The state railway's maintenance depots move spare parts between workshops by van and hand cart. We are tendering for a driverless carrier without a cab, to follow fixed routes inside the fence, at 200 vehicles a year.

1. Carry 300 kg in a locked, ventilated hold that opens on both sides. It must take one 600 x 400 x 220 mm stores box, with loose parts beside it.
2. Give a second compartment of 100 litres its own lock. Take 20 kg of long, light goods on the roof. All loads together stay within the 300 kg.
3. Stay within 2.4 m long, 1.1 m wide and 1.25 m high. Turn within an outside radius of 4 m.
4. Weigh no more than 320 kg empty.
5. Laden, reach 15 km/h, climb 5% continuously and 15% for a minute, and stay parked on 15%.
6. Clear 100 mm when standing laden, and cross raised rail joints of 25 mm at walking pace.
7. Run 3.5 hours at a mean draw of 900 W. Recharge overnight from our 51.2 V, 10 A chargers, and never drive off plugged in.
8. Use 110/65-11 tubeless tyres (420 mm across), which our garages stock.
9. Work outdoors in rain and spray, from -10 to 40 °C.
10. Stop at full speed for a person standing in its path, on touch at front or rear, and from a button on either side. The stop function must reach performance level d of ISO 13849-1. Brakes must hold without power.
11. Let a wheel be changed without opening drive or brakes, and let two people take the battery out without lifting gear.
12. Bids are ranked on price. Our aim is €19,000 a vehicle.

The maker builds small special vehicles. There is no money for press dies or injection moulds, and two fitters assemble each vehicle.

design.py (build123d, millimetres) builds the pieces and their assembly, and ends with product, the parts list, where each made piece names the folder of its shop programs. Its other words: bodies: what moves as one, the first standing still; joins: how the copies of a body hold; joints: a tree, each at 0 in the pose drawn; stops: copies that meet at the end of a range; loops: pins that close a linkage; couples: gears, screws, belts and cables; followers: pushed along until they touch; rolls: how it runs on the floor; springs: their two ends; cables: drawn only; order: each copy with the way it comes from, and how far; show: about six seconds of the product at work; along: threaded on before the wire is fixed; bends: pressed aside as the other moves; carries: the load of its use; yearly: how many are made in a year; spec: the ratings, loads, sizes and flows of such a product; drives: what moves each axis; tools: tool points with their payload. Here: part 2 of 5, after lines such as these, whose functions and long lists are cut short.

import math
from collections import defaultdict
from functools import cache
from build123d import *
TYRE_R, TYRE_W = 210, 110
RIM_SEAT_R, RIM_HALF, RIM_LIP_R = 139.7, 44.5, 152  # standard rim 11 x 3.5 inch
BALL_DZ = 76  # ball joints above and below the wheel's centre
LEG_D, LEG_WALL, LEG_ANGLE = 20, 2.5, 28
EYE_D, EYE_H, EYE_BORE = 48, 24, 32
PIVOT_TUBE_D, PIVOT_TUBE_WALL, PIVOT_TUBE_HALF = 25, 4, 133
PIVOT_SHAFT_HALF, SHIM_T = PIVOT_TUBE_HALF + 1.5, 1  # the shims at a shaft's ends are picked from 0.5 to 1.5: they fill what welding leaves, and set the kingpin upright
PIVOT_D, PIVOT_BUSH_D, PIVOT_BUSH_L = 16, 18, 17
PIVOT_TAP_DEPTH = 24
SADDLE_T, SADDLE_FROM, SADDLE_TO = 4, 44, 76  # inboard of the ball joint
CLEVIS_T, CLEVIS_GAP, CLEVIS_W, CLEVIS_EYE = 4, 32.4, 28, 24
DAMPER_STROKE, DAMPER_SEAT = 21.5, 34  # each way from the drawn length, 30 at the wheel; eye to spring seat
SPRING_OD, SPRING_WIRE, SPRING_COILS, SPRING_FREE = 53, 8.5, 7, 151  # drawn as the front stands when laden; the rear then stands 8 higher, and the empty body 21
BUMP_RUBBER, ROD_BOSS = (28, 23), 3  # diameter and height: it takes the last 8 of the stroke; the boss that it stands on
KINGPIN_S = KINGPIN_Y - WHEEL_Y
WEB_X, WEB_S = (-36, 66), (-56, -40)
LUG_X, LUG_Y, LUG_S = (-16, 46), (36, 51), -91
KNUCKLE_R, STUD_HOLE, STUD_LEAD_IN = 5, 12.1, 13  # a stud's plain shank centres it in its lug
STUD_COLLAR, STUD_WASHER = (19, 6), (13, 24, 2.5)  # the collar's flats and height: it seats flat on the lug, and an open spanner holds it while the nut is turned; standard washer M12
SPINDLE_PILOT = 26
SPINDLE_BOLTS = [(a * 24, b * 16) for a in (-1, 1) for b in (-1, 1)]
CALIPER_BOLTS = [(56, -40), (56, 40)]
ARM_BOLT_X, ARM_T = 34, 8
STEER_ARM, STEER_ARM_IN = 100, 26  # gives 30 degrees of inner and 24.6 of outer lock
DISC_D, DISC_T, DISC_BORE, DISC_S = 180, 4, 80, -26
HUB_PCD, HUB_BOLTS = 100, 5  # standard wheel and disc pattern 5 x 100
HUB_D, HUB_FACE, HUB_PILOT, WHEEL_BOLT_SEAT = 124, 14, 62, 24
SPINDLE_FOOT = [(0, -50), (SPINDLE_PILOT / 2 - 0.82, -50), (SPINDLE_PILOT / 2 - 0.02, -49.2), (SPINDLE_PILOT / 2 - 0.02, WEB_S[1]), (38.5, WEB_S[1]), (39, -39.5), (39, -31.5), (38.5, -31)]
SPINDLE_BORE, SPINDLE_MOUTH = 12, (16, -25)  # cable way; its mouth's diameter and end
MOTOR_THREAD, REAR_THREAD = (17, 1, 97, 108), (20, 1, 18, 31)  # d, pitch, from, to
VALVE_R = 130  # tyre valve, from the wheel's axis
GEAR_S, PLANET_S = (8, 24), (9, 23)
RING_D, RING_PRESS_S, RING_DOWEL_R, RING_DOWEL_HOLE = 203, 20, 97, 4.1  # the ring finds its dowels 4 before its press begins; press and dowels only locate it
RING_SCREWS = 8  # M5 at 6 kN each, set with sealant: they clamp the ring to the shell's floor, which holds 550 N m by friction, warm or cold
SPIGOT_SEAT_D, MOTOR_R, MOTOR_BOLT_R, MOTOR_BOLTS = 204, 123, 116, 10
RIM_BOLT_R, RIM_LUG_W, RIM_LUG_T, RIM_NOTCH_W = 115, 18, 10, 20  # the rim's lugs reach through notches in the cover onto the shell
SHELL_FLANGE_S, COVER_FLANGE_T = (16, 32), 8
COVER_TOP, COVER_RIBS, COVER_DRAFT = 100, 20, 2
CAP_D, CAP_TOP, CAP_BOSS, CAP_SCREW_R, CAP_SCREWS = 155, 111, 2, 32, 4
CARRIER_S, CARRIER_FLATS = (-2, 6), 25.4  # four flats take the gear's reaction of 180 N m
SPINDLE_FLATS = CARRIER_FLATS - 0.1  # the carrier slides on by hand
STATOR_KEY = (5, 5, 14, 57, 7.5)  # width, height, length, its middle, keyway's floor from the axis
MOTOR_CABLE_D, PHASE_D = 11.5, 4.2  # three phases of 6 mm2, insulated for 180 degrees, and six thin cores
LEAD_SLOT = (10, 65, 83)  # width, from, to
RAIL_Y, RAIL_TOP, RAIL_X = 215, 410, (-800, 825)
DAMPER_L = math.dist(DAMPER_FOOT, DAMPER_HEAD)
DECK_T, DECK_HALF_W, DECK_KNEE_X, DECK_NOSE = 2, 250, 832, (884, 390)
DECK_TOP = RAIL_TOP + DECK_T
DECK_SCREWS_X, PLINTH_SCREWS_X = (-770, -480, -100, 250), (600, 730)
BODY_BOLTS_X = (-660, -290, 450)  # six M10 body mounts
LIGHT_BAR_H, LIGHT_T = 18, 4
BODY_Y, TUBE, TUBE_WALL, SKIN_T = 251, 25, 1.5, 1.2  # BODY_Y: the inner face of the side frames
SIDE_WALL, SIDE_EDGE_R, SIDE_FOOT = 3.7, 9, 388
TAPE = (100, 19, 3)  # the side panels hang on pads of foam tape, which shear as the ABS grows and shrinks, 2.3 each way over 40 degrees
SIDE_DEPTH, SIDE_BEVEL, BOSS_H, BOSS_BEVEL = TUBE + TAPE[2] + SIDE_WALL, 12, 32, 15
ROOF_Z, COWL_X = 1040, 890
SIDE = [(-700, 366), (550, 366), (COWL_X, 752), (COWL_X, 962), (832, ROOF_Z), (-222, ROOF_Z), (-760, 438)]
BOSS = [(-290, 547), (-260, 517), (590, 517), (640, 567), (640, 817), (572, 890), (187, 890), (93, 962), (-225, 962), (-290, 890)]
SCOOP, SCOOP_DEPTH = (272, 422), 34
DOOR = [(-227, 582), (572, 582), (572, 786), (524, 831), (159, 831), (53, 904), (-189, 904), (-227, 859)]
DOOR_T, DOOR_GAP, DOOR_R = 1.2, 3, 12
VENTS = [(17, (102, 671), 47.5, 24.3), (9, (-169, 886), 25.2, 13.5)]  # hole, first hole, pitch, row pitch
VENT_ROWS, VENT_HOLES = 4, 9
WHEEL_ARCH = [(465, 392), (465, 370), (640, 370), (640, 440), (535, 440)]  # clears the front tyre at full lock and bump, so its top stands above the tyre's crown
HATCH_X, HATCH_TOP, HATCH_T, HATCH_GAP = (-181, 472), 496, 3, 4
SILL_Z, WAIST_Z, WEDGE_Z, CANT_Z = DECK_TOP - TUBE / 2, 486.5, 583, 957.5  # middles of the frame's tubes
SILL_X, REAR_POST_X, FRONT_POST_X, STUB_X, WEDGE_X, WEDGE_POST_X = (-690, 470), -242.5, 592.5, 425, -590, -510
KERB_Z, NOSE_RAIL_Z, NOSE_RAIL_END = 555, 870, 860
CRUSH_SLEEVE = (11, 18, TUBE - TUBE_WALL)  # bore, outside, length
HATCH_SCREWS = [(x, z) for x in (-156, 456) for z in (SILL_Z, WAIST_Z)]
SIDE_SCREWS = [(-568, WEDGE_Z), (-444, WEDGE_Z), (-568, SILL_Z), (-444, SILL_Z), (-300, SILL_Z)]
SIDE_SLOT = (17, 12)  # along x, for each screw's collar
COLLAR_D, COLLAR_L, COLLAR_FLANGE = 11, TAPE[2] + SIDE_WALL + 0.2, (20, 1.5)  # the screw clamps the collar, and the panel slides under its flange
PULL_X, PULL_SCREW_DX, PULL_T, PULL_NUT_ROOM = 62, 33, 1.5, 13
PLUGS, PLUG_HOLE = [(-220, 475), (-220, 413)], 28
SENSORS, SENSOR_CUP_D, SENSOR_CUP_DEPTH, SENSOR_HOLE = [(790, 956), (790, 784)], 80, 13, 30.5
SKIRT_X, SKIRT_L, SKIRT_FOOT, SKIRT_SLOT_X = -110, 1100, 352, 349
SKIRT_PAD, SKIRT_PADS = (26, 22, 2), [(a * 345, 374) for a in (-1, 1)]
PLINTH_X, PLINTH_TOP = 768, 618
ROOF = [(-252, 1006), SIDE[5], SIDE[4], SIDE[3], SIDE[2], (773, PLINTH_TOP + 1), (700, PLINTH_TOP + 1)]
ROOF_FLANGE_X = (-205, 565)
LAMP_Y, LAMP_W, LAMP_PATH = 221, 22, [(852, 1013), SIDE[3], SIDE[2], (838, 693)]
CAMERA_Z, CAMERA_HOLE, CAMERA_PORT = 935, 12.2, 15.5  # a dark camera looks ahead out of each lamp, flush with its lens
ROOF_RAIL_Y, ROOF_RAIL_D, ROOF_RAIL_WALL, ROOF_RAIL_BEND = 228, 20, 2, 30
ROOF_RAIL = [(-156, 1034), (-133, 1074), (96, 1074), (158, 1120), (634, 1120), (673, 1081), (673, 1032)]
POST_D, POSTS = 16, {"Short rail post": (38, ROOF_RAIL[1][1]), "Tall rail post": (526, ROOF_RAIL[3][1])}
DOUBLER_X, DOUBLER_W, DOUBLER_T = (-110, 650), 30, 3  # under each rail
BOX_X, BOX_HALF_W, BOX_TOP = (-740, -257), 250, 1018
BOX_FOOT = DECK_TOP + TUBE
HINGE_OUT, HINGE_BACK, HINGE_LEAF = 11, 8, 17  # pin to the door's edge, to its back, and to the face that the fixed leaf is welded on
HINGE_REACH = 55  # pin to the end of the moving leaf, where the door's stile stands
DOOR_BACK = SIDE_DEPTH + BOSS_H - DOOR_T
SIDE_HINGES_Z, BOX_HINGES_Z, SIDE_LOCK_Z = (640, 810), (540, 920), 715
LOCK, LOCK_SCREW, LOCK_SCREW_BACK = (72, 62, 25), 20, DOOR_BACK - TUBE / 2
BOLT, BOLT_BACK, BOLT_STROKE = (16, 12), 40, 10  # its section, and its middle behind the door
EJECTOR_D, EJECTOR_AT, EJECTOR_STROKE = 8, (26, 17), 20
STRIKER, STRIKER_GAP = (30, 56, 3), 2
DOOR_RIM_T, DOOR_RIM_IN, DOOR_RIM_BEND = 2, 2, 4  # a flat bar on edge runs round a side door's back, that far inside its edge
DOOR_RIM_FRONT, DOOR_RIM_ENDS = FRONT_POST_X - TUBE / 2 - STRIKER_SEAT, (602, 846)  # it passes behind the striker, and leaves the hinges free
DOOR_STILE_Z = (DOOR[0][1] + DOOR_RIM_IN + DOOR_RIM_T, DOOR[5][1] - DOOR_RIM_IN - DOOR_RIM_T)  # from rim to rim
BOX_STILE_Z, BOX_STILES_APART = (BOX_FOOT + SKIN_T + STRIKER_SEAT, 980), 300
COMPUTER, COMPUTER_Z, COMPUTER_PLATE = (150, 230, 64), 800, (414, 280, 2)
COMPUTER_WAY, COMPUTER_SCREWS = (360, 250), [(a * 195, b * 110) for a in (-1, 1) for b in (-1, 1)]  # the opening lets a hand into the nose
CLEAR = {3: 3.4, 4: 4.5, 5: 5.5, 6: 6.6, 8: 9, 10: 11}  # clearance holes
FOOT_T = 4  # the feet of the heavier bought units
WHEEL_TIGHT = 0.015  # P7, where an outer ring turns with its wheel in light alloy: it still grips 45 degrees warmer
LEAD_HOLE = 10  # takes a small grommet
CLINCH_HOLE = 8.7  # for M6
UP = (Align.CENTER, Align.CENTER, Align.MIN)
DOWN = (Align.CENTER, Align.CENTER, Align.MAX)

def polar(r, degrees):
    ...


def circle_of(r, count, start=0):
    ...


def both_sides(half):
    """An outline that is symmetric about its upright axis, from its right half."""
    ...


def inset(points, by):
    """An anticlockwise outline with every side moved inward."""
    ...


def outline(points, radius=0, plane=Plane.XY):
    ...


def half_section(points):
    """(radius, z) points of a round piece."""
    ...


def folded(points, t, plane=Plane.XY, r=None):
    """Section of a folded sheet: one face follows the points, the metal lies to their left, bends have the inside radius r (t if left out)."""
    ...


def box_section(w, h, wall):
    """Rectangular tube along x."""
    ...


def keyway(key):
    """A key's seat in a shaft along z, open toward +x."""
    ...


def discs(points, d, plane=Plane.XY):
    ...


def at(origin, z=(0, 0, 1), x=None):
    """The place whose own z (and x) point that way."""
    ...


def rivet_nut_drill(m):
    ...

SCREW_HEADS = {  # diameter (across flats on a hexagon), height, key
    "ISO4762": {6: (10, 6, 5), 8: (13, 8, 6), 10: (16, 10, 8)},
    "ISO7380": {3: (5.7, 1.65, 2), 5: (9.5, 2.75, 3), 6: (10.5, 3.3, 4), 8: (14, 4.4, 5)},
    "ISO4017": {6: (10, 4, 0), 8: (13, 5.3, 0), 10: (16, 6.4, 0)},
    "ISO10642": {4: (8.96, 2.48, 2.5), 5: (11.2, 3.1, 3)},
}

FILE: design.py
# ================================================================ Upper body: skin. Side pieces are drawn flat: x forward, y up, z outward
@cache
def side_cores(below):
    """The side panel's tray and its raised field as sharp solids, SIDE_EDGE_R under the outer skin."""
    r, draft, bevel = SIDE_EDGE_R, math.radians(5), math.atan2(BOSS_BEVEL, BOSS_H)
    knee, floor = SIDE_DEPTH - SIDE_BEVEL, Plane.XY.offset(-below)
    lip, slope = ROOF_Z - SCOOP_DEPTH, SCOOP_DEPTH / (SIDE_DEPTH - 6)
    with BuildPart() as scoop:
        with Locations((sum(SCOOP) / 2, ROOF_Z, 0)):
            Box(400, 200, 100)
        for x, lean in ((SCOOP[0], 0), (SCOOP[0], 1), (SCOOP[1], -1)):
            split(bisect_by=Plane((x, lip, SIDE_DEPTH), z_dir=(lean, 1, slope + 0.3 * abs(lean))).offset(-r), keep=Keep.TOP)
    with BuildPart() as tray:
        extrude(outline(inset(SIDE, r / math.cos(draft) - below * math.tan(draft)), plane=floor), amount=SIDE_DEPTH - r + below, taper=math.degrees(draft))
        extrude(outline(inset(SIDE, knee * math.tan(draft) + r * math.sqrt(2) - knee - below), plane=floor), amount=SIDE_DEPTH - r + below, taper=45, mode=Mode.INTERSECT)
        add(scoop.part, mode=Mode.SUBTRACT)
    with BuildPart() as field:
        loft([outline(inset(BOSS, r / math.cos(bevel) + (z - SIDE_DEPTH) * math.tan(bevel) - BOSS_BEVEL), plane=Plane.XY.offset(z)) for z in (SIDE_DEPTH - r - 5, SIDE_DEPTH + BOSS_H - r)], ruled=True)
    return tray.part, field.part


@cache
def side_block(wall, below=12):
    """The right-hand side panel as a solid with rounded edges, smaller all round by wall."""
    r, floor = SENSOR_CUP_D / 2, SIDE_DEPTH - SENSOR_CUP_DEPTH - wall
    cup, skin = r - SENSOR_CUP_DEPTH + wall * (math.sqrt(2) - 1), SIDE_DEPTH - wall
    with BuildPart() as block:
        for core in side_cores(below):
            add(core.solid().offset_3d(None, SIDE_EDGE_R - wall, kind=Kind.ARC))
        with Locations(*[(x, z, floor) for x, z in SENSORS]):
            Cone(cup, cup + 20, 20, align=UP, mode=Mode.SUBTRACT)
        fillet(block.edges(Select.LAST).filter_by(GeomType.CIRCLE).filter_by_position(Axis.Z, skin - 0.1, skin + 0.1), SIDE_EDGE_R + 2 - wall)
    return block.part


DOOR_OPENING = inset(DOOR, -DOOR_GAP)
HATCH_OPENING = [(HATCH_X[0] - HATCH_GAP, SIDE_FOOT - 10), (HATCH_X[1] + HATCH_GAP, SIDE_FOOT - 10), (HATCH_X[1] + HATCH_GAP, HATCH_TOP + 2), (HATCH_X[0] - HATCH_GAP, HATCH_TOP + 2)]
SIDE_HOLES = [(PLUGS, PLUG_HOLE), (SENSORS, SENSOR_HOLE)]


@cache
def make_right_side_panel():
    """Vacuum-formed ABS; openings and holes are routed."""
    with BuildPart() as panel:
        add(side_block(0))
        add(side_block(SIDE_WALL), mode=Mode.SUBTRACT)
        split(bisect_by=Plane.XY.offset(0.5), keep=Keep.TOP)
        split(bisect_by=Plane.ZX.offset(SIDE_FOOT), keep=Keep.TOP)
        extrude(outline(DOOR_OPENING, DOOR_R + DOOR_GAP), amount=SIDE_DEPTH + BOSS_H + 1, mode=Mode.SUBTRACT)
        extrude(outline(HATCH_OPENING, 5), amount=SIDE_DEPTH + 10, mode=Mode.SUBTRACT)
        extrude(outline(WHEEL_ARCH, 5), amount=SIDE_DEPTH + 10, mode=Mode.SUBTRACT)
        for spots, d in SIDE_HOLES:
            extrude(discs(spots, d), amount=SIDE_DEPTH + 1, mode=Mode.SUBTRACT)
        with BuildSketch():
            with Locations(*SIDE_SCREWS):
                SlotOverall(*SIDE_SLOT)
        extrude(amount=SIDE_DEPTH + 1, mode=Mode.SUBTRACT)
    return panel.part


@cache
def make_left_side_panel():
    with BuildPart() as panel:
        mirror(make_right_side_panel(), Plane.YZ)
    return panel.part


@cache
def make_panel_tape():
    with BuildPart() as pad:
        Box(*TAPE, align=UP)
    return pad.part


@cache
def make_panel_collar():
    """Stands on a rivet nut, at z = 0."""
    bore, r, rim, top = CLEAR[6] / 2, COLLAR_D / 2, COLLAR_FLANGE[0] / 2, COLLAR_L + COLLAR_FLANGE[1]
    with BuildPart() as collar:
        revolve(half_section([(bore, 0), (r - 0.3, 0), (r, 0.3), (r, COLLAR_L), (rim, COLLAR_L), (rim, top), (bore, top)]), axis=Axis.Z)
    return collar.part


@cache
def make_side_door():
    with BuildPart() as door:
        extrude(outline(DOOR, DOOR_R), amount=DOOR_T)
        for d, (x, z), pitch, drop in VENTS:
            extrude(discs([(x + pitch * (k + row / 2), z - drop * row) for row in range(VENT_ROWS) for k in range(VENT_HOLES)], d), amount=DOOR_T, mode=Mode.SUBTRACT)
    return door.part


def door_rim_path():
    """The rim's outer face, anticlockwise from below the hinges to above them."""
    heel, toe, chin, brow, *top = inset(DOOR, DOOR_RIM_IN)
    on_slope = brow[1] + (chin[1] - brow[1]) * (DOOR_RIM_FRONT - brow[0]) / (chin[0] - brow[0])
    return [(heel[0], DOOR_RIM_ENDS[0]), heel, (DOOR_RIM_FRONT, toe[1]), (DOOR_RIM_FRONT, on_slope), brow, *top, (heel[0], DOOR_RIM_ENDS[1])]


@cache
def make_door_rim():
    """Stitch-welded to the door, the stile and the rail."""
    with BuildPart() as rim:
        extrude(folded(door_rim_path(), DOOR_RIM_T, r=DOOR_RIM_BEND), amount=TUBE, dir=(0, 0, 1))
    return rim.part


PULL_SCREWS = [(PULL_X + a * PULL_SCREW_DX, SILL_Z) for a in (-1, 1)]


@cache
def make_hatch():
    with BuildPart() as hatch:
        extrude(outline([(HATCH_X[0], SIDE_FOOT), (HATCH_X[1], SIDE_FOOT), (HATCH_X[1], HATCH_TOP), (HATCH_X[0], HATCH_TOP)], 3), amount=HATCH_T)
        for spots, d in ((HATCH_SCREWS, CLEAR[6]), (PULL_SCREWS, CLINCH_HOLE)):
            extrude(discs(spots, d), amount=HATCH_T, mode=Mode.SUBTRACT)
        extrude(folded([(43, HATCH_TOP - 8), (43, 445), (228, 445)], 5, r=22), amount=HATCH_T, dir=(0, 0, 1), mode=Mode.SUBTRACT)  # vent slit
        with BuildSketch():
            with Locations((147, 418)):
                SlotOverall(84, 6)
        extrude(amount=HATCH_T, mode=Mode.SUBTRACT)
    return hatch.part


@cache
def make_skirt():
    """Hangs from under the sill; its face lies at y = 0, its top at z = 0."""
    drop = SILL_Z - TUBE / 2 - SKIRT_FOOT
    with BuildPart() as skirt:
        extrude(folded([(0, -drop), (0, 0), (-TUBE, 0)], SKIN_T, Plane.YZ), amount=SKIRT_L / 2, both=True)
        with BuildSketch(Plane.XZ):
            with Locations((-SKIRT_SLOT_X, -drop), (SKIRT_SLOT_X, -drop)):
                RectangleRounded(26, 2 * drop - 14, 3)
        extrude(amount=SKIN_T, mode=Mode.SUBTRACT)
    return skirt.part


@cache
def make_skirt_pad():
    with BuildPart() as pad:
        with BuildSketch():
            RectangleRounded(*SKIRT_PAD[:2], 2)
        extrude(amount=SKIRT_PAD[2])
    return pad.part


ROOF_FLANGE_FOOT = CANT_Z - 8
LAMP_LEAD_Z = 900


@cache
def make_roof():
    """Roof, nose and the nose's floor in one folded sheet; its side flanges are welded inside the cant rails."""
    x0, x1 = ROOF_FLANGE_X
    with BuildPart() as roof:
        extrude(folded(ROOF[::-1], SKIN_T, Plane.XZ, r=6), amount=BODY_Y, both=True)
        with BuildSketch(Plane.XY.offset(ROOF_Z)):  # bend reliefs
            with Locations(*[((x0 + x1) / 2, a * BODY_Y) for a in (-1, 1)]):
                Rectangle(x1 - x0 + 6, 9)
        extrude(amount=-SKIN_T, mode=Mode.SUBTRACT)
        extrude(folded([(BODY_Y, ROOF_FLANGE_FOOT), (BODY_Y, ROOF_Z), (-BODY_Y, ROOF_Z), (-BODY_Y, ROOF_FLANGE_FOOT)], SKIN_T, Plane.YZ.offset(x0)), amount=x1 - x0, dir=(1, 0, 0))
        with BuildSketch(Plane.XY.offset(ROOF_Z)):
            for y in (-ROOF_RAIL_Y, ROOF_RAIL_Y):
                with Locations((ROOF_RAIL[0][0] + 3.3, y)):
                    SlotOverall(ROOF_RAIL_D + 5, ROOF_RAIL_D + 0.4)
                with Locations((ROOF_RAIL[-1][0], y)):
                    Circle(ROOF_RAIL_D / 2 + 0.2)
                with Locations(*[(x, y) for x, _ in POSTS.values()]):
                    Circle(CLEAR[6] / 2)
        extrude(amount=-SKIN_T, mode=Mode.SUBTRACT)
        for z, d in ((LAMP_LEAD_Z, 8), (CAMERA_Z, CAMERA_HOLE)):
            extrude(discs([(-LAMP_Y, z), (LAMP_Y, z)], d, Plane.YZ.offset(COWL_X)), amount=-SKIN_T, mode=Mode.SUBTRACT)
    return roof.part


@cache
def make_nose_cheek():
    """Welded inside the roof's edge and to the front post, it makes a box of the nose."""
    back = FRONT_POST_X - SKIN_T
    with BuildPart() as cheek:
        extrude(outline(inset([(back, ROOF[-1][1]), *ROOF[-2:1:-1], (back, ROOF_Z)], SKIN_T), 6), amount=SKIN_T)
        extrude(discs(SENSORS, 70), amount=SKIN_T, mode=Mode.SUBTRACT)
    return cheek.part


@cache
def make_nose_lamp():
    with BuildPart() as lamp:
        extrude(folded(LAMP_PATH, LIGHT_T, Plane.XZ, r=6 + SKIN_T), amount=LAMP_W / 2, both=True)
        extrude(discs([(0, CAMERA_Z)], CAMERA_PORT, Plane.YZ.offset(COWL_X)), amount=LIGHT_T, mode=Mode.SUBTRACT)
    return lamp.part


@cache
def make_roof_rail():
    with BuildPart() as rail:
        with BuildLine(Plane.XZ) as path:
            FilletPolyline(*ROOF_RAIL, radius=ROOF_RAIL_BEND)
        with BuildSketch(Plane(path.wire() @ 0, z_dir=path.wire() % 0)):
            Circle(ROOF_RAIL_D / 2)
            Circle(ROOF_RAIL_D / 2 - ROOF_RAIL_WALL, mode=Mode.SUBTRACT)
        sweep(path=path.wire())
    return rail.part


@cache
def make_rail_doubler():
    """Spreads the posts' load into the thin roof."""
    with BuildPart() as strip:
        extrude(outline([(x, a * DOUBLER_W / 2) for x, a in zip(DOUBLER_X + DOUBLER_X[::-1], (-1, -1, 1, 1))], 3), amount=DOUBLER_T)
        extrude(discs([(x, 0) for x, _ in POSTS.values()], CLEAR[6]), amount=DOUBLER_T, mode=Mode.SUBTRACT)
    return strip.part


POST_TAP_DEPTH = 14


@cache
def make_rail_post(name):
    """Notched for the rail and welded under it; screwed from inside the roof."""
    height = POSTS[name][1] - ROOF_Z
    with BuildPart() as post:
        Cylinder(POST_D / 2, height - 7, align=UP)
        extrude(discs([(0, height)], ROOF_RAIL_D, Plane.YZ), amount=POST_D, both=True, mode=Mode.SUBTRACT)
        Cylinder(3, POST_TAP_DEPTH, align=UP, mode=Mode.SUBTRACT)
        Cylinder(2.5, POST_TAP_DEPTH + 4, align=UP, mode=Mode.SUBTRACT)
    return post.part


@cache
def make_plinth():
    """Grey cover under the nose, screwed to the deck by two inward feet."""
    foot, back, knee = PLINTH_SCREWS_X[1] + 22, 560, DECK_TOP + 2 * SKIN_T
    side = [(PLINTH_X + 1, knee + 2), (foot, knee + 2), (foot, knee), (back, knee), (back, knee + 10), (PLINTH_X - 30, PLINTH_TOP), (PLINTH_X + 1, PLINTH_TOP)]
    with BuildPart() as plinth:
        extrude(folded([(back, -DECK_HALF_W), (PLINTH_X, -DECK_HALF_W), (PLINTH_X, DECK_HALF_W), (back, DECK_HALF_W)], SKIN_T, Plane.XY.offset(DECK_TOP)), amount=PLINTH_TOP - DECK_TOP, dir=(0, 0, 1))
        extrude(outline(side, plane=Plane.XZ), amount=DECK_HALF_W, both=True, mode=Mode.INTERSECT)
        for path in ([(DECK_HALF_W - 52, DECK_TOP), (DECK_HALF_W, DECK_TOP), (DECK_HALF_W, knee + 5)], [(-DECK_HALF_W, knee + 5), (-DECK_HALF_W, DECK_TOP), (52 - DECK_HALF_W, DECK_TOP)]):
            extrude(folded(path, SKIN_T, Plane.YZ.offset(back)), amount=foot - back, dir=(1, 0, 0))
        extrude(discs([(x, a * RAIL_Y) for x in PLINTH_SCREWS_X for a in (-1, 1)], CLEAR[6], Plane.XY.offset(DECK_TOP)), amount=SKIN_T, mode=Mode.SUBTRACT)
    return plinth.part


@cache
def make_box_side():
    """The left-hand one, with the door's jamb; turned over, it is the right-hand one."""
    with BuildPart() as side:
        extrude(folded([(BOX_X[1], BOX_HALF_W), (BOX_X[0], BOX_HALF_W), (BOX_X[0], BOX_DOOR_HALF + DOOR_GAP)], SKIN_T), amount=(BOX_TOP - BOX_FOOT) / 2, both=True)
    return side.part


BOX_INNER = BOX_HALF_W - SKIN_T
BOX_DOOR_HALF, BOX_LEAD, BOX_CORD = BOX_INNER - HINGE_LEAF - HINGE_OUT, (-60, 456), (-90, 456)
BOX_STILES_Y = [BOX_INNER - HINGE_LEAF - HINGE_REACH - TUBE / 2 - k * BOX_STILES_APART for k in (0, 1)]
BOX_LOCK = (BOX_X[0] + DOOR_T + LOCK_SCREW_BACK, BOX_STILES_Y[1])  # middle of the lock's screws


@cache
def make_box_shell():
    """Floor, front wall and top of the black box."""
    rim = BOX_X[0] + 2 * SKIN_T
    with BuildPart() as shell:
        extrude(folded([(rim, BOX_FOOT), (BOX_X[1], BOX_FOOT), (BOX_X[1], BOX_TOP), (rim, BOX_TOP)], SKIN_T, Plane.XZ), amount=BOX_INNER, both=True)
        floor = Plane.XY.offset(BOX_FOOT)
        extrude(discs([(x, a * RAIL_Y) for x in BODY_BOLTS_X[:2] for a in (-1, 1)], CLEAR[10], floor), amount=SKIN_T, mode=Mode.SUBTRACT)
        extrude(discs([(BOX_LOCK[0], BOX_LOCK[1] + a * LOCK_SCREW) for a in (-1, 1)], CLINCH_HOLE, floor), amount=SKIN_T, mode=Mode.SUBTRACT)
        extrude(discs([BOX_LEAD, BOX_CORD], LEAD_HOLE, Plane.YZ.offset(BOX_X[1])), amount=-SKIN_T, mode=Mode.SUBTRACT)
    return shell.part


@cache
def make_box_door():
    """The box's rear wall opens."""
    with BuildPart() as door:
        extrude(outline(both_sides([(BOX_DOOR_HALF, BOX_FOOT), (BOX_DOOR_HALF, BOX_TOP)]), 4), amount=DOOR_T, dir=(0, 0, 1))
        extrude(discs([(40 - BOX_DOOR_HALF, 760)], 24), amount=DOOR_T, mode=Mode.SUBTRACT)  # finger hole
    return door.part


# ================================================================ Upper body: welded frame and cargo liner
SIDE_HINGE_X = REAR_POST_X - TUBE / 2 + HINGE_LEAF
DOOR_STILE_X = SIDE_HINGE_X + HINGE_REACH + TUBE / 2
FRAME_TUBES = {  # length, and the places of its rivet nuts along it
    "Sill": (SILL_X[1] - SILL_X[0], [x - SILL_X[0] for x, z in SIDE_SCREWS + HATCH_SCREWS if z == SILL_Z]),
    "Waist rail": (FRONT_POST_X - REAR_POST_X, [x - REAR_POST_X - TUBE / 2 for x, z in HATCH_SCREWS if z != SILL_Z]),
    "Wedge rail": (REAR_POST_X - TUBE / 2 - WEDGE_X, [x - WEDGE_X for x, z in SIDE_SCREWS if z == WEDGE_Z]),
    "Front post": (CANT_Z - WAIST_Z, [SIDE_LOCK_Z + a * LOCK_SCREW - WAIST_Z - TUBE / 2 for a in (-1, 1)]),
    "Rear post": (CANT_Z - SILL_Z, []),
    "Cant rail": (FRONT_POST_X - REAR_POST_X - TUBE, []),
    "Kerb rail": (FRONT_POST_X - REAR_POST_X - TUBE, []),  # keeps the load off the doors; straps pass under it
    "Nose rail": (NOSE_RAIL_END - FRONT_POST_X - TUBE / 2, []),
    "Stub post": (WAIST_Z - SILL_Z - TUBE, [(WAIST_Z - SILL_Z - TUBE) / 2]),
    "Wedge post": (WEDGE_Z - SILL_Z - TUBE, []),
    "Floor tube": (2 * BODY_Y, []),
    "Base tube": (2 * (BODY_Y + TUBE), []),
    "Door stile": (DOOR_STILE_Z[1] - DOOR_STILE_Z[0], []),
    "Door rail": (DOOR_RIM_FRONT - DOOR_RIM_T - DOOR_STILE_X - TUBE / 2, []),
    "Box door stile": (BOX_STILE_Z[1] - BOX_STILE_Z[0], []),
    "Box door rail": (BOX_STILES_APART - TUBE, []),
}
BASE_TUBE_HOLES = [BODY_Y + TUBE + a * RAIL_Y for a in (-1, 1)]
SILL_HOLES = [x - SILL_X[0] for x, _ in PULL_SCREWS]  # room for the nuts of the hatch's pull

@cache
def make_frame_tube(name):
    """Lies along x from 0, its rivet nuts in the +z face."""
    length, nuts = FRAME_TUBES[name]
    with BuildPart() as tube:
        extrude(box_section(TUBE, TUBE, TUBE_WALL), amount=length)
        if nuts:
            with Locations(*[(x, 0, TUBE / 2) for x in nuts]):
                add(rivet_nut_drill(6), mode=Mode.SUBTRACT)
        if name == "Base tube":
            with Locations(*[(x, 0, TUBE / 2) for x in BASE_TUBE_HOLES]):
                CounterBoreHole(CLEAR[10] / 2, CRUSH_SLEEVE[1] / 2 + 0.25, TUBE / 2)
        if name == "Sill":
            with Locations(*[(x, 0, TUBE / 2) for x in SILL_HOLES]):
                Hole(PULL_NUT_ROOM / 2, TUBE / 2)
    return tube.part


LINER_FLOOR = WAIST_Z + TUBE / 2
LOCK_LEADS, LOCK_CORDS = ([(a * 225, SIDE_LOCK_Z + dz) for a in (-1, 1)] for dz in (60, -60))


@cache
def make_cargo_liner():
    front = Plane.YZ.offset(FRONT_POST_X)
    with BuildPart() as liner:
        extrude(folded([(REAR_POST_X, 1005), (REAR_POST_X, LINER_FLOOR), (FRONT_POST_X, LINER_FLOOR), (FRONT_POST_X, ROOF_Z - 8)], SKIN_T, Plane.XZ), amount=BODY_Y, both=True)
        extrude(discs([(BODY_BOLTS_X[2], a * RAIL_Y) for a in (-1, 1)], 24, Plane.XY.offset(LINER_FLOOR)), amount=SKIN_T, mode=Mode.SUBTRACT)  # the key's way to the body bolts
        with BuildSketch(front):
            with Locations((0, COMPUTER_Z)):
                RectangleRounded(*COMPUTER_WAY, 12)
            with Locations(*[(y, COMPUTER_Z + z) for y, z in COMPUTER_SCREWS]):
                Circle(CLINCH_HOLE / 2)
            with Locations(*LOCK_LEADS, *LOCK_CORDS):
                Circle(LEAD_HOLE / 2)
        extrude(amount=-SKIN_T, mode=Mode.SUBTRACT)
    return liner.part


COMPUTER_FEET = [(a * (COMPUTER[1] / 2 - 20), b * (COMPUTER[0] / 2 - 20)) for a in (-1, 1) for b in (-1, 1)]


@cache
def make_computer_plate():
    with BuildPart() as plate:
        with BuildSketch():
            RectangleRounded(*COMPUTER_PLATE[:2], 8)
            with Locations(*COMPUTER_SCREWS):
                Circle(CLEAR[6] / 2, mode=Mode.SUBTRACT)
            with Locations(*COMPUTER_FEET):
                Circle(CLEAR[5] / 2, mode=Mode.SUBTRACT)
        extrude(amount=COMPUTER_PLATE[2])
    return plate.part


@cache
def make_striker():
    """Stands off a door's back, which lies at y = 0; the lock's bolt shoots into its window."""
    width, reach, t = STRIKER
    with BuildPart() as plate:
        with BuildSketch():
            with Locations((0, -reach / 2)):
                RectangleRounded(width, reach, 2)
            with Locations((0, 1 - BOLT_BACK)):
                RectangleRounded(BOLT[0] + 3, BOLT[1] + 3, 1, mode=Mode.SUBTRACT)
        extrude(amount=t)
    return plate.part


# ================================================================ Upper body: bought fittings
@cache
def make_hinge_fixed_leaf():
    """Pin along z."""
    back, foot = -HINGE_LEAF, TUBE + HINGE_BACK - DOOR_BACK
    with BuildPart() as leaf:
        extrude(outline([(back, 5), (back, foot), (4, foot), (4, foot + 3), (back + 3, foot + 3), (back + 3, -12), (8, -4), (8, 5)], 1), amount=28, both=True)
        extrude(outline([(-5.4, 6), (-5.4, -15), (9, -15), (9, 2), (5.4, 2), (5.4, 6)]), amount=18.2, both=True, mode=Mode.SUBTRACT)
        Cylinder(3, 56)
    return leaf.part


@cache
def make_hinge_moving_leaf():
    """Its neck swings round the edge of the opening; its spoke stops the door at 90 degrees."""
    with BuildPart() as leaf:
        with BuildSketch():
            Circle(18.5)
            Circle(13.5, mode=Mode.SUBTRACT)
            add(outline([(-4, -20), (20, -20), (20, HINGE_BACK), (-4, HINGE_BACK)]), mode=Mode.INTERSECT)
            add(outline([(-4, -15), (2, -15), (2, 0), (-4, 0)]))
            add(outline([(14, HINGE_BACK - 5), (HINGE_REACH, HINGE_BACK - 5), (HINGE_REACH, HINGE_BACK), (14, HINGE_BACK)]))
            Circle(4.9)
            Circle(3.05, mode=Mode.SUBTRACT)
        extrude(amount=18, both=True)
    return leaf.part


LOCK_SCREWS = [Pos(a * LOCK_SCREW, -LOCK_SCREW_BACK, FOOT_T) for a in (-1, 1)]


EJECTOR = at((EJECTOR_AT[0], 0, EJECTOR_AT[1]), (0, 1, 0))
BOLT_COLLAR, EJECTOR_HEAD = (13, 17), (-38, -32)  # from, to


@cache
def make_door_lock():
    """Slam latch: its foot lies on z = 0, and the door shuts against it on y = 0."""
    (width, depth, h), (w, t) = LOCK, BOLT
    with BuildPart() as lock:
        extrude(outline([(-depth, 0), (-8, 0), (-8, 9), (0, 9), (0, h), (-depth, h)], plane=Plane.YZ), amount=width / 2, both=True)
        with Locations(*LOCK_SCREWS):
            Hole(CLEAR[6] / 2)
            Cylinder(6, h, align=UP, mode=Mode.SUBTRACT)
        with Locations((0, -BOLT_BACK, BOLT_COLLAR[1])):
            Box(w + 0.2, t + 0.2, h, align=UP, mode=Mode.SUBTRACT)
            Box(w + 4.2, t + 4.2, BOLT_COLLAR[1] - BOLT_COLLAR[0] + BOLT_STROKE, align=DOWN, mode=Mode.SUBTRACT)
        with Locations(EJECTOR):
            Cylinder(EJECTOR_D / 2 + 0.05, -EJECTOR_HEAD[0], align=DOWN, mode=Mode.SUBTRACT)
        with Locations(EJECTOR * Pos(0, 0, EJECTOR_HEAD[0])):
            Cylinder(EJECTOR_D / 2 + 1.6, EJECTOR_HEAD[1] - EJECTOR_HEAD[0] + EJECTOR_STROKE, align=UP, mode=Mode.SUBTRACT)
    return lock.part


@cache
def make_lock_bolt():
    """The shutting door's striker pushes it back by its bevel."""
    (w, t), h, (foot, neck) = BOLT, LOCK[2], BOLT_COLLAR
    back, front = -BOLT_BACK - t / 2, -BOLT_BACK + t / 2
    with BuildPart() as bolt:
        extrude(outline([(back, foot), (front, foot), (front, h), (back + 1, h + BOLT_STROKE), (back, h + BOLT_STROKE)], plane=Plane.YZ), amount=w / 2, both=True)
        with Locations((0, -BOLT_BACK, foot)):
            Box(w + 4, t + 4, neck - foot, align=UP)
    return bolt.part


@cache
def make_lock_ejector():
    """Throws the released door far enough open for a gloved hand."""
    r, (foot, neck) = EJECTOR_D / 2, EJECTOR_HEAD
    with BuildPart() as plunger:
        revolve(half_section([(0, foot), (r + 1.5, foot), (r + 1.5, neck), (r, neck), (r, -1), (r - 1, 0), (0, 0)]), axis=Axis.Z)
    return plunger.part


RELEASE_CORD = (16, -24, 12)  # where the cords leave the pull


@cache
def make_release_pull():
    """Screwed on at the origin, its knob toward +y."""
    x, end, z = RELEASE_CORD
    with BuildPart() as pull:
        extrude(outline([(-8, -8), (x - 6, -8), (x - 6, end), (x + 6, end), (x + 6, -4), (8, 8), (-8, 8)], 2), amount=FOOT_T)
        Hole(CLEAR[6] / 2)
        with Locations((x, end, 0)):
            Box(12, -end - 8, z + 5, align=(Align.CENTER, Align.MIN, Align.MIN))
        with Locations(at((x, -8, z), (0, 1, 0))):
            Cylinder(2.5, 12, align=UP)
        with Locations(at((x, 4, z), (0, 1, 0))):
            Cylinder(7.5, 6, align=UP)
    return pull.part


@cache
def make_hatch_pull():
    with BuildPart() as pull:
        with BuildSketch():
            SlotOverall(2 * PULL_SCREW_DX + 14, 12)
            with Locations((-PULL_SCREW_DX, 0), (PULL_SCREW_DX, 0)):
                Circle(CLEAR[6] / 2, mode=Mode.SUBTRACT)
        extrude(amount=PULL_T)
        with BuildSketch():
            with Locations((0, -5)):
                RectangleRounded(26, 32, 6)
        extrude(amount=9, taper=8)
    return pull.part


@cache
def make_hole_plug():
    r = PLUG_HOLE / 2 + 0.04
    with BuildPart() as plug:
        revolve(half_section([(0, 0.5), (11, 0.5), (13, 2.5), (16, 2.5), (17.5, 0), (r, 0), (r, -2.8), (r - 0.4, -3.4), (r - 1.5, -3.4), (r - 1.5, -0.8), (0, -0.8)]), axis=Axis.Z)
    return plug.part


@cache
def make_nose_sensor():
    with BuildPart() as sensor:
        revolve(half_section([(0, 7), (7, 6.5), (10, 4), (19, 4), (21, 7), (26, 7), (26, 0), (15, 0), (15, -48), (0, -48)]), axis=Axis.Z)
    return sensor.part


# ================================================================ Wishbones: origin at the ball joint, +y inboard
def leg_length(arm):
    """From the ball joint to the pivot's axis, along a leg."""
    return arm / math.cos(math.radians(LEG_ANGLE))


LEG_START, LEG_SHORT = 22.5, 5  # sawn ends, before notching: from the ball joint, and short of the pivot's axis


@cache
def make_leg(arm):
    """Lies along x; notched for the eye and for the pivot tube."""
    with BuildPart() as leg:
        with BuildSketch(Plane.YZ.offset(LEG_START)):
            Circle(LEG_D / 2)
            Circle(LEG_D / 2 - LEG_WALL, mode=Mode.SUBTRACT)
        extrude(amount=leg_length(arm) - LEG_SHORT - LEG_START)
        Cylinder(EYE_D / 2, EYE_H, mode=Mode.SUBTRACT)
        with Locations(at((leg_length(arm), 0, 0), (*polar(1, 90 + LEG_ANGLE), 0), (0, 0, 1))):
            Cylinder(PIVOT_TUBE_D / 2, 80, mode=Mode.SUBTRACT)
    return leg.part


@cache
def make_wishbone_eye():
    r, bore, h = EYE_D / 2, EYE_BORE / 2, EYE_H / 2
    with BuildPart() as eye:
        revolve(half_section([(bore, -h), (r, -h), (r, h), (bore, h)]), axis=Axis.Z)
        chamfer(eye.edges().filter_by(GeomType.CIRCLE), 0.5)
    return eye.part


@cache
def make_pivot_tube():
    with BuildPart() as tube:
        with BuildSketch():
            Circle(PIVOT_TUBE_D / 2)
            Circle(PIVOT_TUBE_D / 2 - PIVOT_TUBE_WALL, mode=Mode.SUBTRACT)
        extrude(amount=PIVOT_TUBE_HALF, both=True)
        with Locations(*[at((0, 0, a * PIVOT_TUBE_HALF), (0, 0, a)) for a in (-1, 1)]):
            CounterSinkHole(PIVOT_BUSH_D / 2, PIVOT_BUSH_D / 2 + 0.5, PIVOT_BUSH_L + 1, 90)
    return tube.part


@cache
def make_pivot_shaft():
    with BuildPart() as shaft:
        Cylinder(PIVOT_D / 2 - 0.03, 2 * PIVOT_SHAFT_HALF)
        chamfer(shaft.edges().filter_by(GeomType.CIRCLE), 0.5)
        with Locations(*[at((0, 0, a * PIVOT_SHAFT_HALF), (0, 0, a)) for a in (-1, 1)]):
            CounterBoreHole(4.25, 5, PIVOT_TAP_DEPTH, PIVOT_TAP_DEPTH + 5)
    return shaft.part


@cache
def make_pivot_shim():
    """It is held by its tab, toward +x, while the screw goes in; the bush's flange runs against it."""
    with BuildPart() as shim:
        with BuildSketch():
            Circle(13)
            SlotCenterPoint((11, 0), (22, 0), 12)
            Circle(5.25, mode=Mode.SUBTRACT)
        extrude(amount=SHIM_T / 2, both=True)
    return shim.part


@cache
def make_saddle():
    """Bridges the lower legs and carries the damper's clevis."""
    half = lambda y: y * math.tan(math.radians(LEG_ANGLE)) + 4
    with BuildPart() as saddle:
        extrude(outline(both_sides([(half(SADDLE_FROM), SADDLE_FROM), (half(SADDLE_TO), SADDLE_TO)]), 2), amount=SADDLE_T, dir=(0, 0, 1))
    return saddle.part


STUD_SEAT, STUD_END = BALL_DZ - LUG_Y[1], 64


@cache
def make_ball_joint_housing():
    """Pressed into the eye up to its flange and kept by a circlip; the boot is drawn with it."""
    r, h = EYE_BORE / 2 + 0.02, EYE_H / 2
    with BuildPart() as housing:
        revolve(half_section([(0, -15), (19, -15), (19, -h), (r, -h), (r, h), (15.15, h), (15.15, h + 1.6), (15.9, h + 1.6), (15.9, 15.4), (15.2, 16.1), (11.7, 16.1), (7.5, 5), (0, 5)]), axis=Axis.Z)
        Sphere(10.05, mode=Mode.SUBTRACT)
    return housing.part


@cache
def make_ball_joint_stud():
    flats, height = STUD_COLLAR
    with BuildPart() as stud:
        Sphere(10)
        revolve(half_section([(0, 0), (5.5, 0), (5.5, 13), (8.5, STUD_SEAT - height), (6, STUD_SEAT - height), (6, STUD_END - 1), (5, STUD_END), (0, STUD_END)]), axis=Axis.Z)
        with BuildSketch(Plane.XY.offset(STUD_SEAT)):
            RegularPolygon(flats / 2, 6, major_radius=False)
        extrude(amount=-height)
    return stud.part


def damper_eye(z):
    with BuildSketch(Plane.YZ) as eye:
        with Locations((0, z)):
            Circle(11)
            Circle(5.05, mode=Mode.SUBTRACT)
    return eye.sketch


PISTON_Z, PISTON_H = 76, 12


@cache
def make_damper_body():
    """Hangs from its eye at the origin, down -z."""
    top, foot = PISTON_Z - DAMPER_STROKE, PISTON_Z + PISTON_H + DAMPER_STROKE
    with BuildPart() as body:
        revolve(half_section([(0, -8), (10, -8), (10, -20), (17, -26), (27, -DAMPER_SEAT + 5), (27, -DAMPER_SEAT), (16, -DAMPER_SEAT), (16, -foot - 12), (6.05, -foot - 12), (6.05, -foot), (13, -foot), (13, -top), (0, -top)]), axis=Axis.Z)
        extrude(damper_eye(0), amount=CLEVIS_GAP / 2 - 0.2, both=True)
    return body.part


@cache
def make_damper_rod():
    seat, end = DAMPER_SEAT - DAMPER_L, 8 - DAMPER_L
    with BuildPart() as rod:
        revolve(half_section([(0, -PISTON_Z), (12.95, -PISTON_Z), (12.95, -PISTON_Z - PISTON_H), (6, -PISTON_Z - PISTON_H), (6, seat + ROD_BOSS), (16, seat + ROD_BOSS), (16, seat), (27, seat), (27, seat - 5), (17, seat - 8), (10, end + 12), (10, end), (0, end)]), axis=Axis.Z)
        extrude(damper_eye(-DAMPER_L), amount=CLEVIS_GAP / 2 - 0.2, both=True)
    return rod.part


@cache
def make_bump_rubber():
    r, h = BUMP_RUBBER[0] / 2, BUMP_RUBBER[1]
    with BuildPart() as rubber:
        revolve(half_section([(6, 0), (r, 0), (r, h / 3), (r - 3, h / 2), (r - 1, 2 * h / 3), (r - 4, h), (6, h)]), axis=Axis.Z)
    return rubber.part


@cache
def make_coil_spring():
    with BuildPart() as spring:
        with BuildSketch():
            Circle(SPRING_OD / 2)
            Circle(SPRING_OD / 2 - SPRING_WIRE, mode=Mode.SUBTRACT)
        extrude(amount=DAMPER_L - 2 * DAMPER_SEAT)
    return spring.part


# ================================================================ Knuckle, brake and free wheel
KNUCKLE_OUTLINE = [(y, x) for x, y in both_sides([(LUG_Y[1] - 22, WEB_X[0]), (LUG_Y[1], LUG_X[0] - 4), (LUG_Y[1], WEB_X[1])])]


def lug_outline(side, plane=Plane.XY):
    with BuildSketch(plane) as lug:
        with Locations((sum(LUG_X) / 2, side * sum(LUG_Y) / 2)):
            RectangleRounded(LUG_X[1] - LUG_X[0], LUG_Y[1] - LUG_Y[0], KNUCKLE_R)
    return lug.sketch


@cache
def make_knuckle():
    """Alike top and bottom, so that one piece serves all four corners."""
    with BuildPart() as knuckle:
        extrude(outline(KNUCKLE_OUTLINE, KNUCKLE_R, Plane.XY.offset(WEB_S[0])), amount=WEB_S[1] - WEB_S[0], dir=(0, 0, 1))
        for side in (-1, 1):
            extrude(lug_outline(side, Plane.XY.offset(LUG_S)), amount=WEB_S[0] - LUG_S)
        Hole(SPINDLE_PILOT / 2)
        with Locations(*SPINDLE_BOLTS, *CALIPER_BOLTS):
            Hole(CLEAR[8] / 2)
        for x, d in ((0, STUD_HOLE), (ARM_BOLT_X, 10.2)):
            extrude(discs([(x, KINGPIN_S)], d, Plane.XZ), amount=LUG_Y[1], both=True, mode=Mode.SUBTRACT)
        with Locations(*[at((0, a * LUG_Y[1], KINGPIN_S), (0, a, 0)) for a in (-1, 1)]):
            CounterSinkHole(STUD_HOLE / 2, STUD_LEAD_IN / 2, LUG_Y[1] - LUG_Y[0], 90)
    return knuckle.part


@cache
def make_steering_arm():
    """Origin on the kingpin, +y inboard."""
    tip = (STEER_ARM, STEER_ARM_IN)
    with BuildPart() as arm:
        extrude(outline([(-14, -14), (44, -14), (tip[0] + 17, tip[1] - 10), (tip[0] + 9, tip[1] + 16), (36, 18), (-14, 14)], 9), amount=ARM_T)
        for spot, d in (((0, 0), 12.3), ((ARM_BOLT_X, 0), 10.2), (tip, 10.3)):
            with Locations(spot):
                Hole(d / 2)
    return arm.part


HUB_HOLES, DISC_SLOTS = circle_of(HUB_PCD / 2, HUB_BOLTS), 10


@cache
def make_brake_disc():
    with BuildPart() as disc:
        with BuildSketch():
            Circle(DISC_D / 2)
            Circle(DISC_BORE / 2 + 0.15, mode=Mode.SUBTRACT)
            with Locations(*HUB_HOLES):
                Circle(4.25, mode=Mode.SUBTRACT)
            with Locations(*circle_of(73, DISC_SLOTS), *circle_of(82, DISC_SLOTS, 180 / DISC_SLOTS)):
                Circle(3.5, mode=Mode.SUBTRACT)
        extrude(amount=DISC_T)
    return disc.part


CALIPER_PORT, CALIPER_EAR = (86, 0, -64), 9


@cache
def make_caliper():
    with BuildPart() as caliper:
        extrude(outline([(67, -28), (100, -32), (108, 0), (100, 32), (67, 28)], 6, Plane.XY.offset(-52)), amount=39)
        for x, y in CALIPER_BOLTS:
            with BuildSketch(Plane.XY.offset(WEB_S[1])):
                SlotCenterPoint((x + 10, 0.8 * y), (x, y), 18)
            extrude(amount=CALIPER_EAR)
        with Locations(CALIPER_PORT):
            Cylinder(18, 12, align=UP)
        with Locations((0, 0, DISC_S - DISC_T / 2)):
            Cylinder(DISC_D / 2 + 2, DISC_T + 0.6, mode=Mode.SUBTRACT)
        with Locations(*CALIPER_BOLTS):
            Hole(4)
    return caliper.part


@cache
def make_tyre():
    seat, half, w = RIM_SEAT_R, RIM_HALF, TYRE_W / 2
    with BuildPart() as tyre:
        with BuildSketch(Plane.XZ):
            with BuildLine():
                Polyline((seat, half - 10), (seat, half), (RIM_LIP_R + 1, half))
                ThreePointArc((RIM_LIP_R + 1, half), (178, w), (199, w - 7))
                ThreePointArc((199, w - 7), (207, w - 16), (TYRE_R, w - 27))
                Line((TYRE_R, w - 27), (TYRE_R, 0))
                Line((TYRE_R - 10, 0), (TYRE_R - 10, w - 27))
                ThreePointArc((TYRE_R - 10, w - 27), (178, w - 6), (RIM_LIP_R + 3, half - 7))
                Line((RIM_LIP_R + 3, half - 7), (seat, half - 10))
                mirror(about=Plane.XZ)
            make_face()
            with Locations(*[(TYRE_R, s) for s in (-24, -8, 8, 24)]):
                Rectangle(8, 4, mode=Mode.SUBTRACT)  # tread grooves
        revolve(axis=Axis.Z)
    return tyre.part


@cache
def tyre_valve():
    with BuildPart() as valve:
        with Locations((*polar(VALVE_R, 180), 20)):
            Cylinder(4, 30, align=UP)
    return valve.part


def rim_barrel():
    seat, half, lip = RIM_SEAT_R, RIM_HALF, RIM_LIP_R
    side = [(128, 12), (seat, 22), (seat, half), (lip, half), (lip, half + 5), (seat + 2, half + 5), (seat - 4.5, half - 2), (seat - 4.5, 26), (124, 14)]
    return half_section(side + [(r, -s) for r, s in reversed(side)])


@cache
def make_spoked_rim():
    with BuildPart() as rim:
        revolve(rim_barrel(), axis=Axis.Z)
        revolve(half_section([(HUB_PILOT / 2 + 0.1, HUB_FACE), (126, HUB_FACE), (136, 27), (116, 27), (64, 32), (HUB_PILOT / 2 + 0.1, 32)]), axis=Axis.Z)
        with BuildSketch(Plane.XY.offset(HUB_FACE)) as windows:
            Circle(114)
            Circle(40, mode=Mode.SUBTRACT)
            with PolarLocations(0, HUB_BOLTS):
                Polygon((0, -19), (120, -13), (120, 13), (0, 19), align=None, mode=Mode.SUBTRACT)
            fillet(windows.vertices(), 3)
        extrude(amount=20, mode=Mode.SUBTRACT)
        with Locations(*[(x, y, 32) for x, y in HUB_HOLES]):
            CounterBoreHole(CLEAR[10] / 2, 12, 32 - WHEEL_BOLT_SEAT, 20)
        add(tyre_valve())
    return rim.part


MOTOR_HOLES = circle_of(MOTOR_BOLT_R, MOTOR_BOLTS, 180 / COVER_RIBS)
RIM_LUG_ANGLE = 3 * 180 / COVER_RIBS  # lugs and cover screws take the gaps between the ribs in turn
RIM_HOLES, RIM_LUG_TOP = circle_of(RIM_BOLT_R, MOTOR_BOLTS, RIM_LUG_ANGLE), SHELL_FLANGE_S[1] + RIM_LUG_T


def rim_lugs(width, s):
    with BuildSketch(Plane.XY.offset(s)) as lugs:
        with PolarLocations(MOTOR_BOLT_R, MOTOR_BOLTS, RIM_LUG_ANGLE):
            Circle(width / 2)
            Rectangle(20, width, align=(Align.MIN, Align.CENTER))
    return lugs.sketch


@cache
def make_motor_rim():
    """Goes on from outside, over the motor's ribs; the feet of its lugs centre it on the shell's flange."""
    seat = SHELL_FLANGE_S[1]
    with BuildPart() as rim:
        extrude(rim_lugs(RIM_LUG_W, seat - RIM_LUG_T), amount=2 * RIM_LUG_T)
        with Locations((0, 0, seat)):
            Cylinder(MOTOR_R + 0.05, RIM_LUG_T, align=DOWN, mode=Mode.SUBTRACT)
        revolve(rim_barrel(), axis=Axis.Z)
        extrude(discs(RIM_HOLES, CLEAR[8]), amount=RIM_LUG_TOP, mode=Mode.SUBTRACT)
        add(tyre_valve())
    return rim.part


REAR_BEARING_S, HUB_CLIP_GROOVE = (-23, 19), (55, 2.15)  # the groove's diameter and width, to DIN 472


def thread_end(thread):
    """Relief, thread and chamfer at a spindle's outer end."""
    d, pitch, start, end = thread
    return [(d / 2 - 1.1, start), (d / 2 - 1.1, start + 2), (d / 2, start + 2), (d / 2, end - 1), (d / 2 - 1, end)]


@cache
def make_rear_spindle():
    inner, end = REAR_BEARING_S[0], REAR_THREAD[2]
    with BuildPart() as spindle:
        revolve(half_section(SPINDLE_FOOT + [(16.5, -31), (16.5, inner), (12.5, inner), (12.5, end - 0.5), (12, end), *thread_end(REAR_THREAD), (0, REAR_THREAD[3])]), axis=Axis.Z)
        with Locations(*SPINDLE_BOLTS):
            Hole(4)
    return spindle.part


HUB_NOSE, DUST_CAP_FOOT, DISC_TAP_DEPTH, WHEEL_TAP_DEPTH = 29, 24, 14, 18
DISC_HOLES = circle_of(HUB_PCD / 2, HUB_BOLTS, 180 / HUB_BOLTS)


@cache
def make_rear_hub():
    r, seat, back, (a, b), (groove, width) = HUB_D / 2, 26 - WHEEL_TIGHT, DISC_S - DISC_T, REAR_BEARING_S, HUB_CLIP_GROOVE
    with BuildPart() as hub:
        revolve(half_section([(26.5, back), (DISC_BORE / 2 - 0.5, back), (DISC_BORE / 2, back + 0.5), (DISC_BORE / 2, DISC_S), (r - 0.5, DISC_S), (r, DISC_S + 0.5), (r, HUB_FACE - 0.5), (r - 0.5, HUB_FACE),
                              (HUB_PILOT / 2, HUB_FACE), (HUB_PILOT / 2, HUB_NOSE - 1), (HUB_PILOT / 2 - 1, HUB_NOSE), (26.5, HUB_NOSE), (26, HUB_NOSE - 0.5), (26, DUST_CAP_FOOT), (23, DUST_CAP_FOOT),
                              (23, b), (seat, b), (seat, a), (groove / 2, a), (groove / 2, a - width), (seat, a - width), (seat, back + 0.5)]), axis=Axis.Z)
        with Locations(*[(x, y, HUB_FACE) for x, y in HUB_HOLES]):
            CounterBoreHole(4.25, 5, WHEEL_TAP_DEPTH, WHEEL_TAP_DEPTH + 5)
        with Locations(*[at((x, y, DISC_S), (0, 0, -1)) for x, y in DISC_HOLES]):
            CounterBoreHole(3.4, 4, DISC_TAP_DEPTH, DISC_TAP_DEPTH + 4)
    return hub.part


@cache
def make_spacer(bore, outside, length):
    with BuildPart() as spacer:
        revolve(half_section([(bore / 2, 0), (outside / 2, 0), (outside / 2, length), (bore / 2, length)]), axis=Axis.Z)
    return spacer.part


@cache
def make_dust_cap():
    """It seats on its end; its flange stands 2 off the hub, for a lever."""
    foot, flange = DUST_CAP_FOOT, HUB_NOSE + 2
    with BuildPart() as cap:
        revolve(half_section([(20, foot), (25.5, foot), (26.03, foot + 0.5), (26.03, flange), (29.5, flange), (29.5, flange + 2), (23, 39), (0, 39), (0, 36.5), (18, 36.5), (20, 33)]), axis=Axis.Z)
    return cap.part


# ================================================================ Hub motor
INNER_BEARING_S, ROTOR_BEARING_S, OUTER_BEARING_S = -20, 35, 84
SEAL_TRACK = (17.5, -31, INNER_BEARING_S - 1)  # radius, from, to; hardened, and ground with the bearings' seats
SPINDLE_SEATS = [(15, INNER_BEARING_S, CARRIER_S[1] - 0.5), (10, ROTOR_BEARING_S, MOTOR_THREAD[2] - 0.5)]
STATOR_HUB_S, CARRIER_HUB_S = (ROTOR_BEARING_S + 14, OUTER_BEARING_S), INNER_BEARING_S + 13
FLATS_FROM = CARRIER_HUB_S - 0.5


@cache
def make_motor_spindle():
    b, end, face = SPINDLE_BORE / 2, MOTOR_THREAD[2], CARRIER_S[1]
    (width, start, stop), (track, track_from, track_to) = LEAD_SLOT, SEAL_TRACK
    inner, outer = ([(r, s) for s in ends] for r, *ends in SPINDLE_SEATS)
    with BuildPart() as spindle:
        revolve(half_section([(b, SPINDLE_MOUTH[1] + 0.73), (SPINDLE_MOUTH[0] / 2, SPINDLE_MOUTH[1]), (SPINDLE_MOUTH[0] / 2, SPINDLE_FOOT[0][1]), *SPINDLE_FOOT[1:], (track, track_from), (track, track_to), (17, INNER_BEARING_S), *inner, (14.5, face),
                              (11.95, face), (11.95, face + 1.3), (12.5, face + 1.3), (12.5, ROTOR_BEARING_S - 1),
                              (11.8, ROTOR_BEARING_S), *outer, (9.5, end), *thread_end(MOTOR_THREAD), (0, MOTOR_THREAD[3]), (0, stop + 1), (b, stop + 1)]), axis=Axis.Z)
        with Locations((0, 0, FLATS_FROM)), PolarLocations(SPINDLE_FLATS / 2, 4):
            Box(5, 30, face - FLATS_FROM, align=(Align.MIN, Align.CENTER, Align.MIN), mode=Mode.SUBTRACT)
        for key in (STATOR_KEY, (width, 0, stop - start, (start + stop) / 2, 0)):
            extrude(keyway(key), amount=10, mode=Mode.SUBTRACT)
        with Locations(*SPINDLE_BOLTS):
            Hole(4)
    return spindle.part


@cache
def make_cable_seal():
    """Squeezed between the motor's cable and the spindle's mouth: it seals the bore and grips the cable."""
    r = SPINDLE_MOUTH[0] / 2 + 0.5
    with BuildPart() as sleeve:
        revolve(half_section([(MOTOR_CABLE_D / 2, 0), (r, 0), (r, 14), (r - 1, 16), (MOTOR_CABLE_D / 2, 16)]), axis=Axis.Z)
    return sleeve.part


RING_DOWELS, RING_HOLES = circle_of(RING_DOWEL_R, 2), circle_of(RING_DOWEL_R, RING_SCREWS, 180 / RING_SCREWS)
SHELL_BACK, SHELL_UNDERSIDE, RING_SCREW_HEAD = DISC_S - DISC_T, -10, SCREW_HEADS["ISO10642"][5][0]
RING_SCREW_SEATS = [at((x, y, SHELL_UNDERSIDE), (0, 0, -1)) for x, y in RING_HOLES]
SHELL_OUTSIDE = [(DISC_BORE / 2 - 0.5, SHELL_BACK), (DISC_BORE / 2, SHELL_BACK + 0.5), (DISC_BORE / 2, DISC_S), (59, DISC_S), (60, DISC_S + 1), (60, SHELL_UNDERSIDE), (104, SHELL_UNDERSIDE), (108, SHELL_UNDERSIDE + 4), (108, SHELL_FLANGE_S[0]),
                 (MOTOR_R, SHELL_FLANGE_S[0]), (MOTOR_R, SHELL_FLANGE_S[1] - 0.5), (MOTOR_R - 0.5, SHELL_FLANGE_S[1])]
SHELL_INSIDE = [(SPIGOT_SEAT_D / 2 + 0.6, SHELL_FLANGE_S[1]), (SPIGOT_SEAT_D / 2, SHELL_FLANGE_S[1] - 1.5), (SPIGOT_SEAT_D / 2, RING_PRESS_S + 1), (RING_D / 2, RING_PRESS_S), (RING_D / 2, GEAR_S[0]),
                (92, GEAR_S[0]), (92, -1), (89, -4), (28, -4), (27.5 - WHEEL_TIGHT, -4.5), (27.5 - WHEEL_TIGHT, INNER_BEARING_S),
                (26, INNER_BEARING_S), (26, SHELL_BACK + 1), (26.5, SHELL_BACK)]


@cache
def make_motor_shell():
    """Sand cast and turned all over. Holds seal, inner bearing and ring gear, and carries disc and rim."""
    with BuildPart() as shell:
        revolve(half_section(SHELL_OUTSIDE + SHELL_INSIDE), axis=Axis.Z)
        for spots, m in ((MOTOR_HOLES, 6), (RIM_HOLES, 8)):
            with Locations(*spots):
                Hole(m / 2)
        with Locations(*[at((x, y, DISC_S), (0, 0, -1)) for x, y in DISC_HOLES]):
            CounterBoreHole(3.4, 4, DISC_TAP_DEPTH, DISC_TAP_DEPTH + 3)
        with Locations(*[(x, y, GEAR_S[0]) for x, y in RING_DOWELS]):
            Hole(2, 9)
        with Locations(*RING_SCREW_SEATS):
            CounterSinkHole(CLEAR[5] / 2, RING_SCREW_HEAD / 2, GEAR_S[0] - SHELL_UNDERSIDE, 90)
    return shell.part


COVER_R, COVER_FLANGE_TOP = MOTOR_R - 0.5, SHELL_FLANGE_S[1] + COVER_FLANGE_T
COVER_LEAN = math.tan(math.radians(COVER_DRAFT))
COVER_DRUM = [(COVER_R, COVER_FLANGE_TOP), (108, COVER_FLANGE_TOP), (105, COVER_FLANGE_TOP + 3), (105 - 39 * COVER_LEAN, 82), (100, 87), (CAP_D / 2 + 3, COVER_TOP - 3)]
COVER_ROOM = [(27, 81), (29, 86), (35, 86), (39, 93), (74, 93), (94, 82), (97, 78), (97 + 54 * COVER_LEAN / 2, GEAR_S[1])]
O_RING_S, O_RING_CORD, O_RING_SEAT = 28, 2, SPIGOT_SEAT_D - 3.2
CAP_GLAND, CAP_TAP_DEPTH = (26.1, 1.5), 8.5  # radius and depth of the cap's O-ring seat; its screws end in blind holes
CAP_HOLES = circle_of(CAP_SCREW_R, CAP_SCREWS, 45)


@cache
def cover_ribs():
    """Cooling ribs, drafted from the flange up."""
    # Their roots are drawn sharp; the pattern gets wax fillets of R2
    with BuildPart() as ribs:
        with BuildSketch(Plane.XY.offset(COVER_FLANGE_TOP - 1)):
            with PolarLocations(100, COVER_RIBS):
                Rectangle(50, 7.5)
        extrude(amount=COVER_TOP - COVER_FLANGE_TOP, taper=1.5)
        revolve(half_section([(102, COVER_FLANGE_TOP - 1), (MOTOR_R - 1, COVER_FLANGE_TOP - 1), (MOTOR_R - 2.5, 82), (MOTOR_R - 8, 89), (CAP_D / 2 + 1, COVER_TOP - 1.2), (CAP_D / 2 + 1, 93), (100, 83)]), axis=Axis.Z, mode=Mode.INTERSECT)
    return ribs.part


@cache
def make_motor_cover():
    """Sand cast with its ribs; spigot, flange, cap face, and the bearing's boss and seat are turned."""
    r, flange, groove, floor = SPIGOT_SEAT_D / 2 - 0.03, SHELL_FLANGE_S[1], O_RING_SEAT / 2, COVER_TOP - CAP_GLAND[1]
    spigot = [(r - 0.5, GEAR_S[1]), (r, GEAR_S[1] + 0.5), (r, O_RING_S - 1.35), (groove, O_RING_S - 1.35), (groove, O_RING_S + 1.35), (r, O_RING_S + 1.35), (r, flange), (COVER_R, flange)]
    seat = [(CAP_D / 2 + 2.5, COVER_TOP), (CAP_GLAND[0], COVER_TOP), (CAP_GLAND[0], floor), (23.8, floor), (23.5 - WHEEL_TIGHT, floor - 0.3), (23.5 - WHEEL_TIGHT, OUTER_BEARING_S), (20.5, OUTER_BEARING_S), (20.5, COVER_ROOM[0][1])]
    with BuildPart() as cover:
        revolve(half_section(spigot + COVER_DRUM + seat + COVER_ROOM), axis=Axis.Z)
        add(cover_ribs())
        extrude(rim_lugs(RIM_NOTCH_W, flange), amount=RIM_LUG_T + 1, mode=Mode.SUBTRACT)
        with Locations(*MOTOR_HOLES):
            Hole(CLEAR[6] / 2)
        with Locations(*[(x, y, COVER_TOP) for x, y in CAP_HOLES]):
            CounterBoreHole(1.65, 2, CAP_TAP_DEPTH, CAP_TAP_DEPTH + 2)
    return cover.part
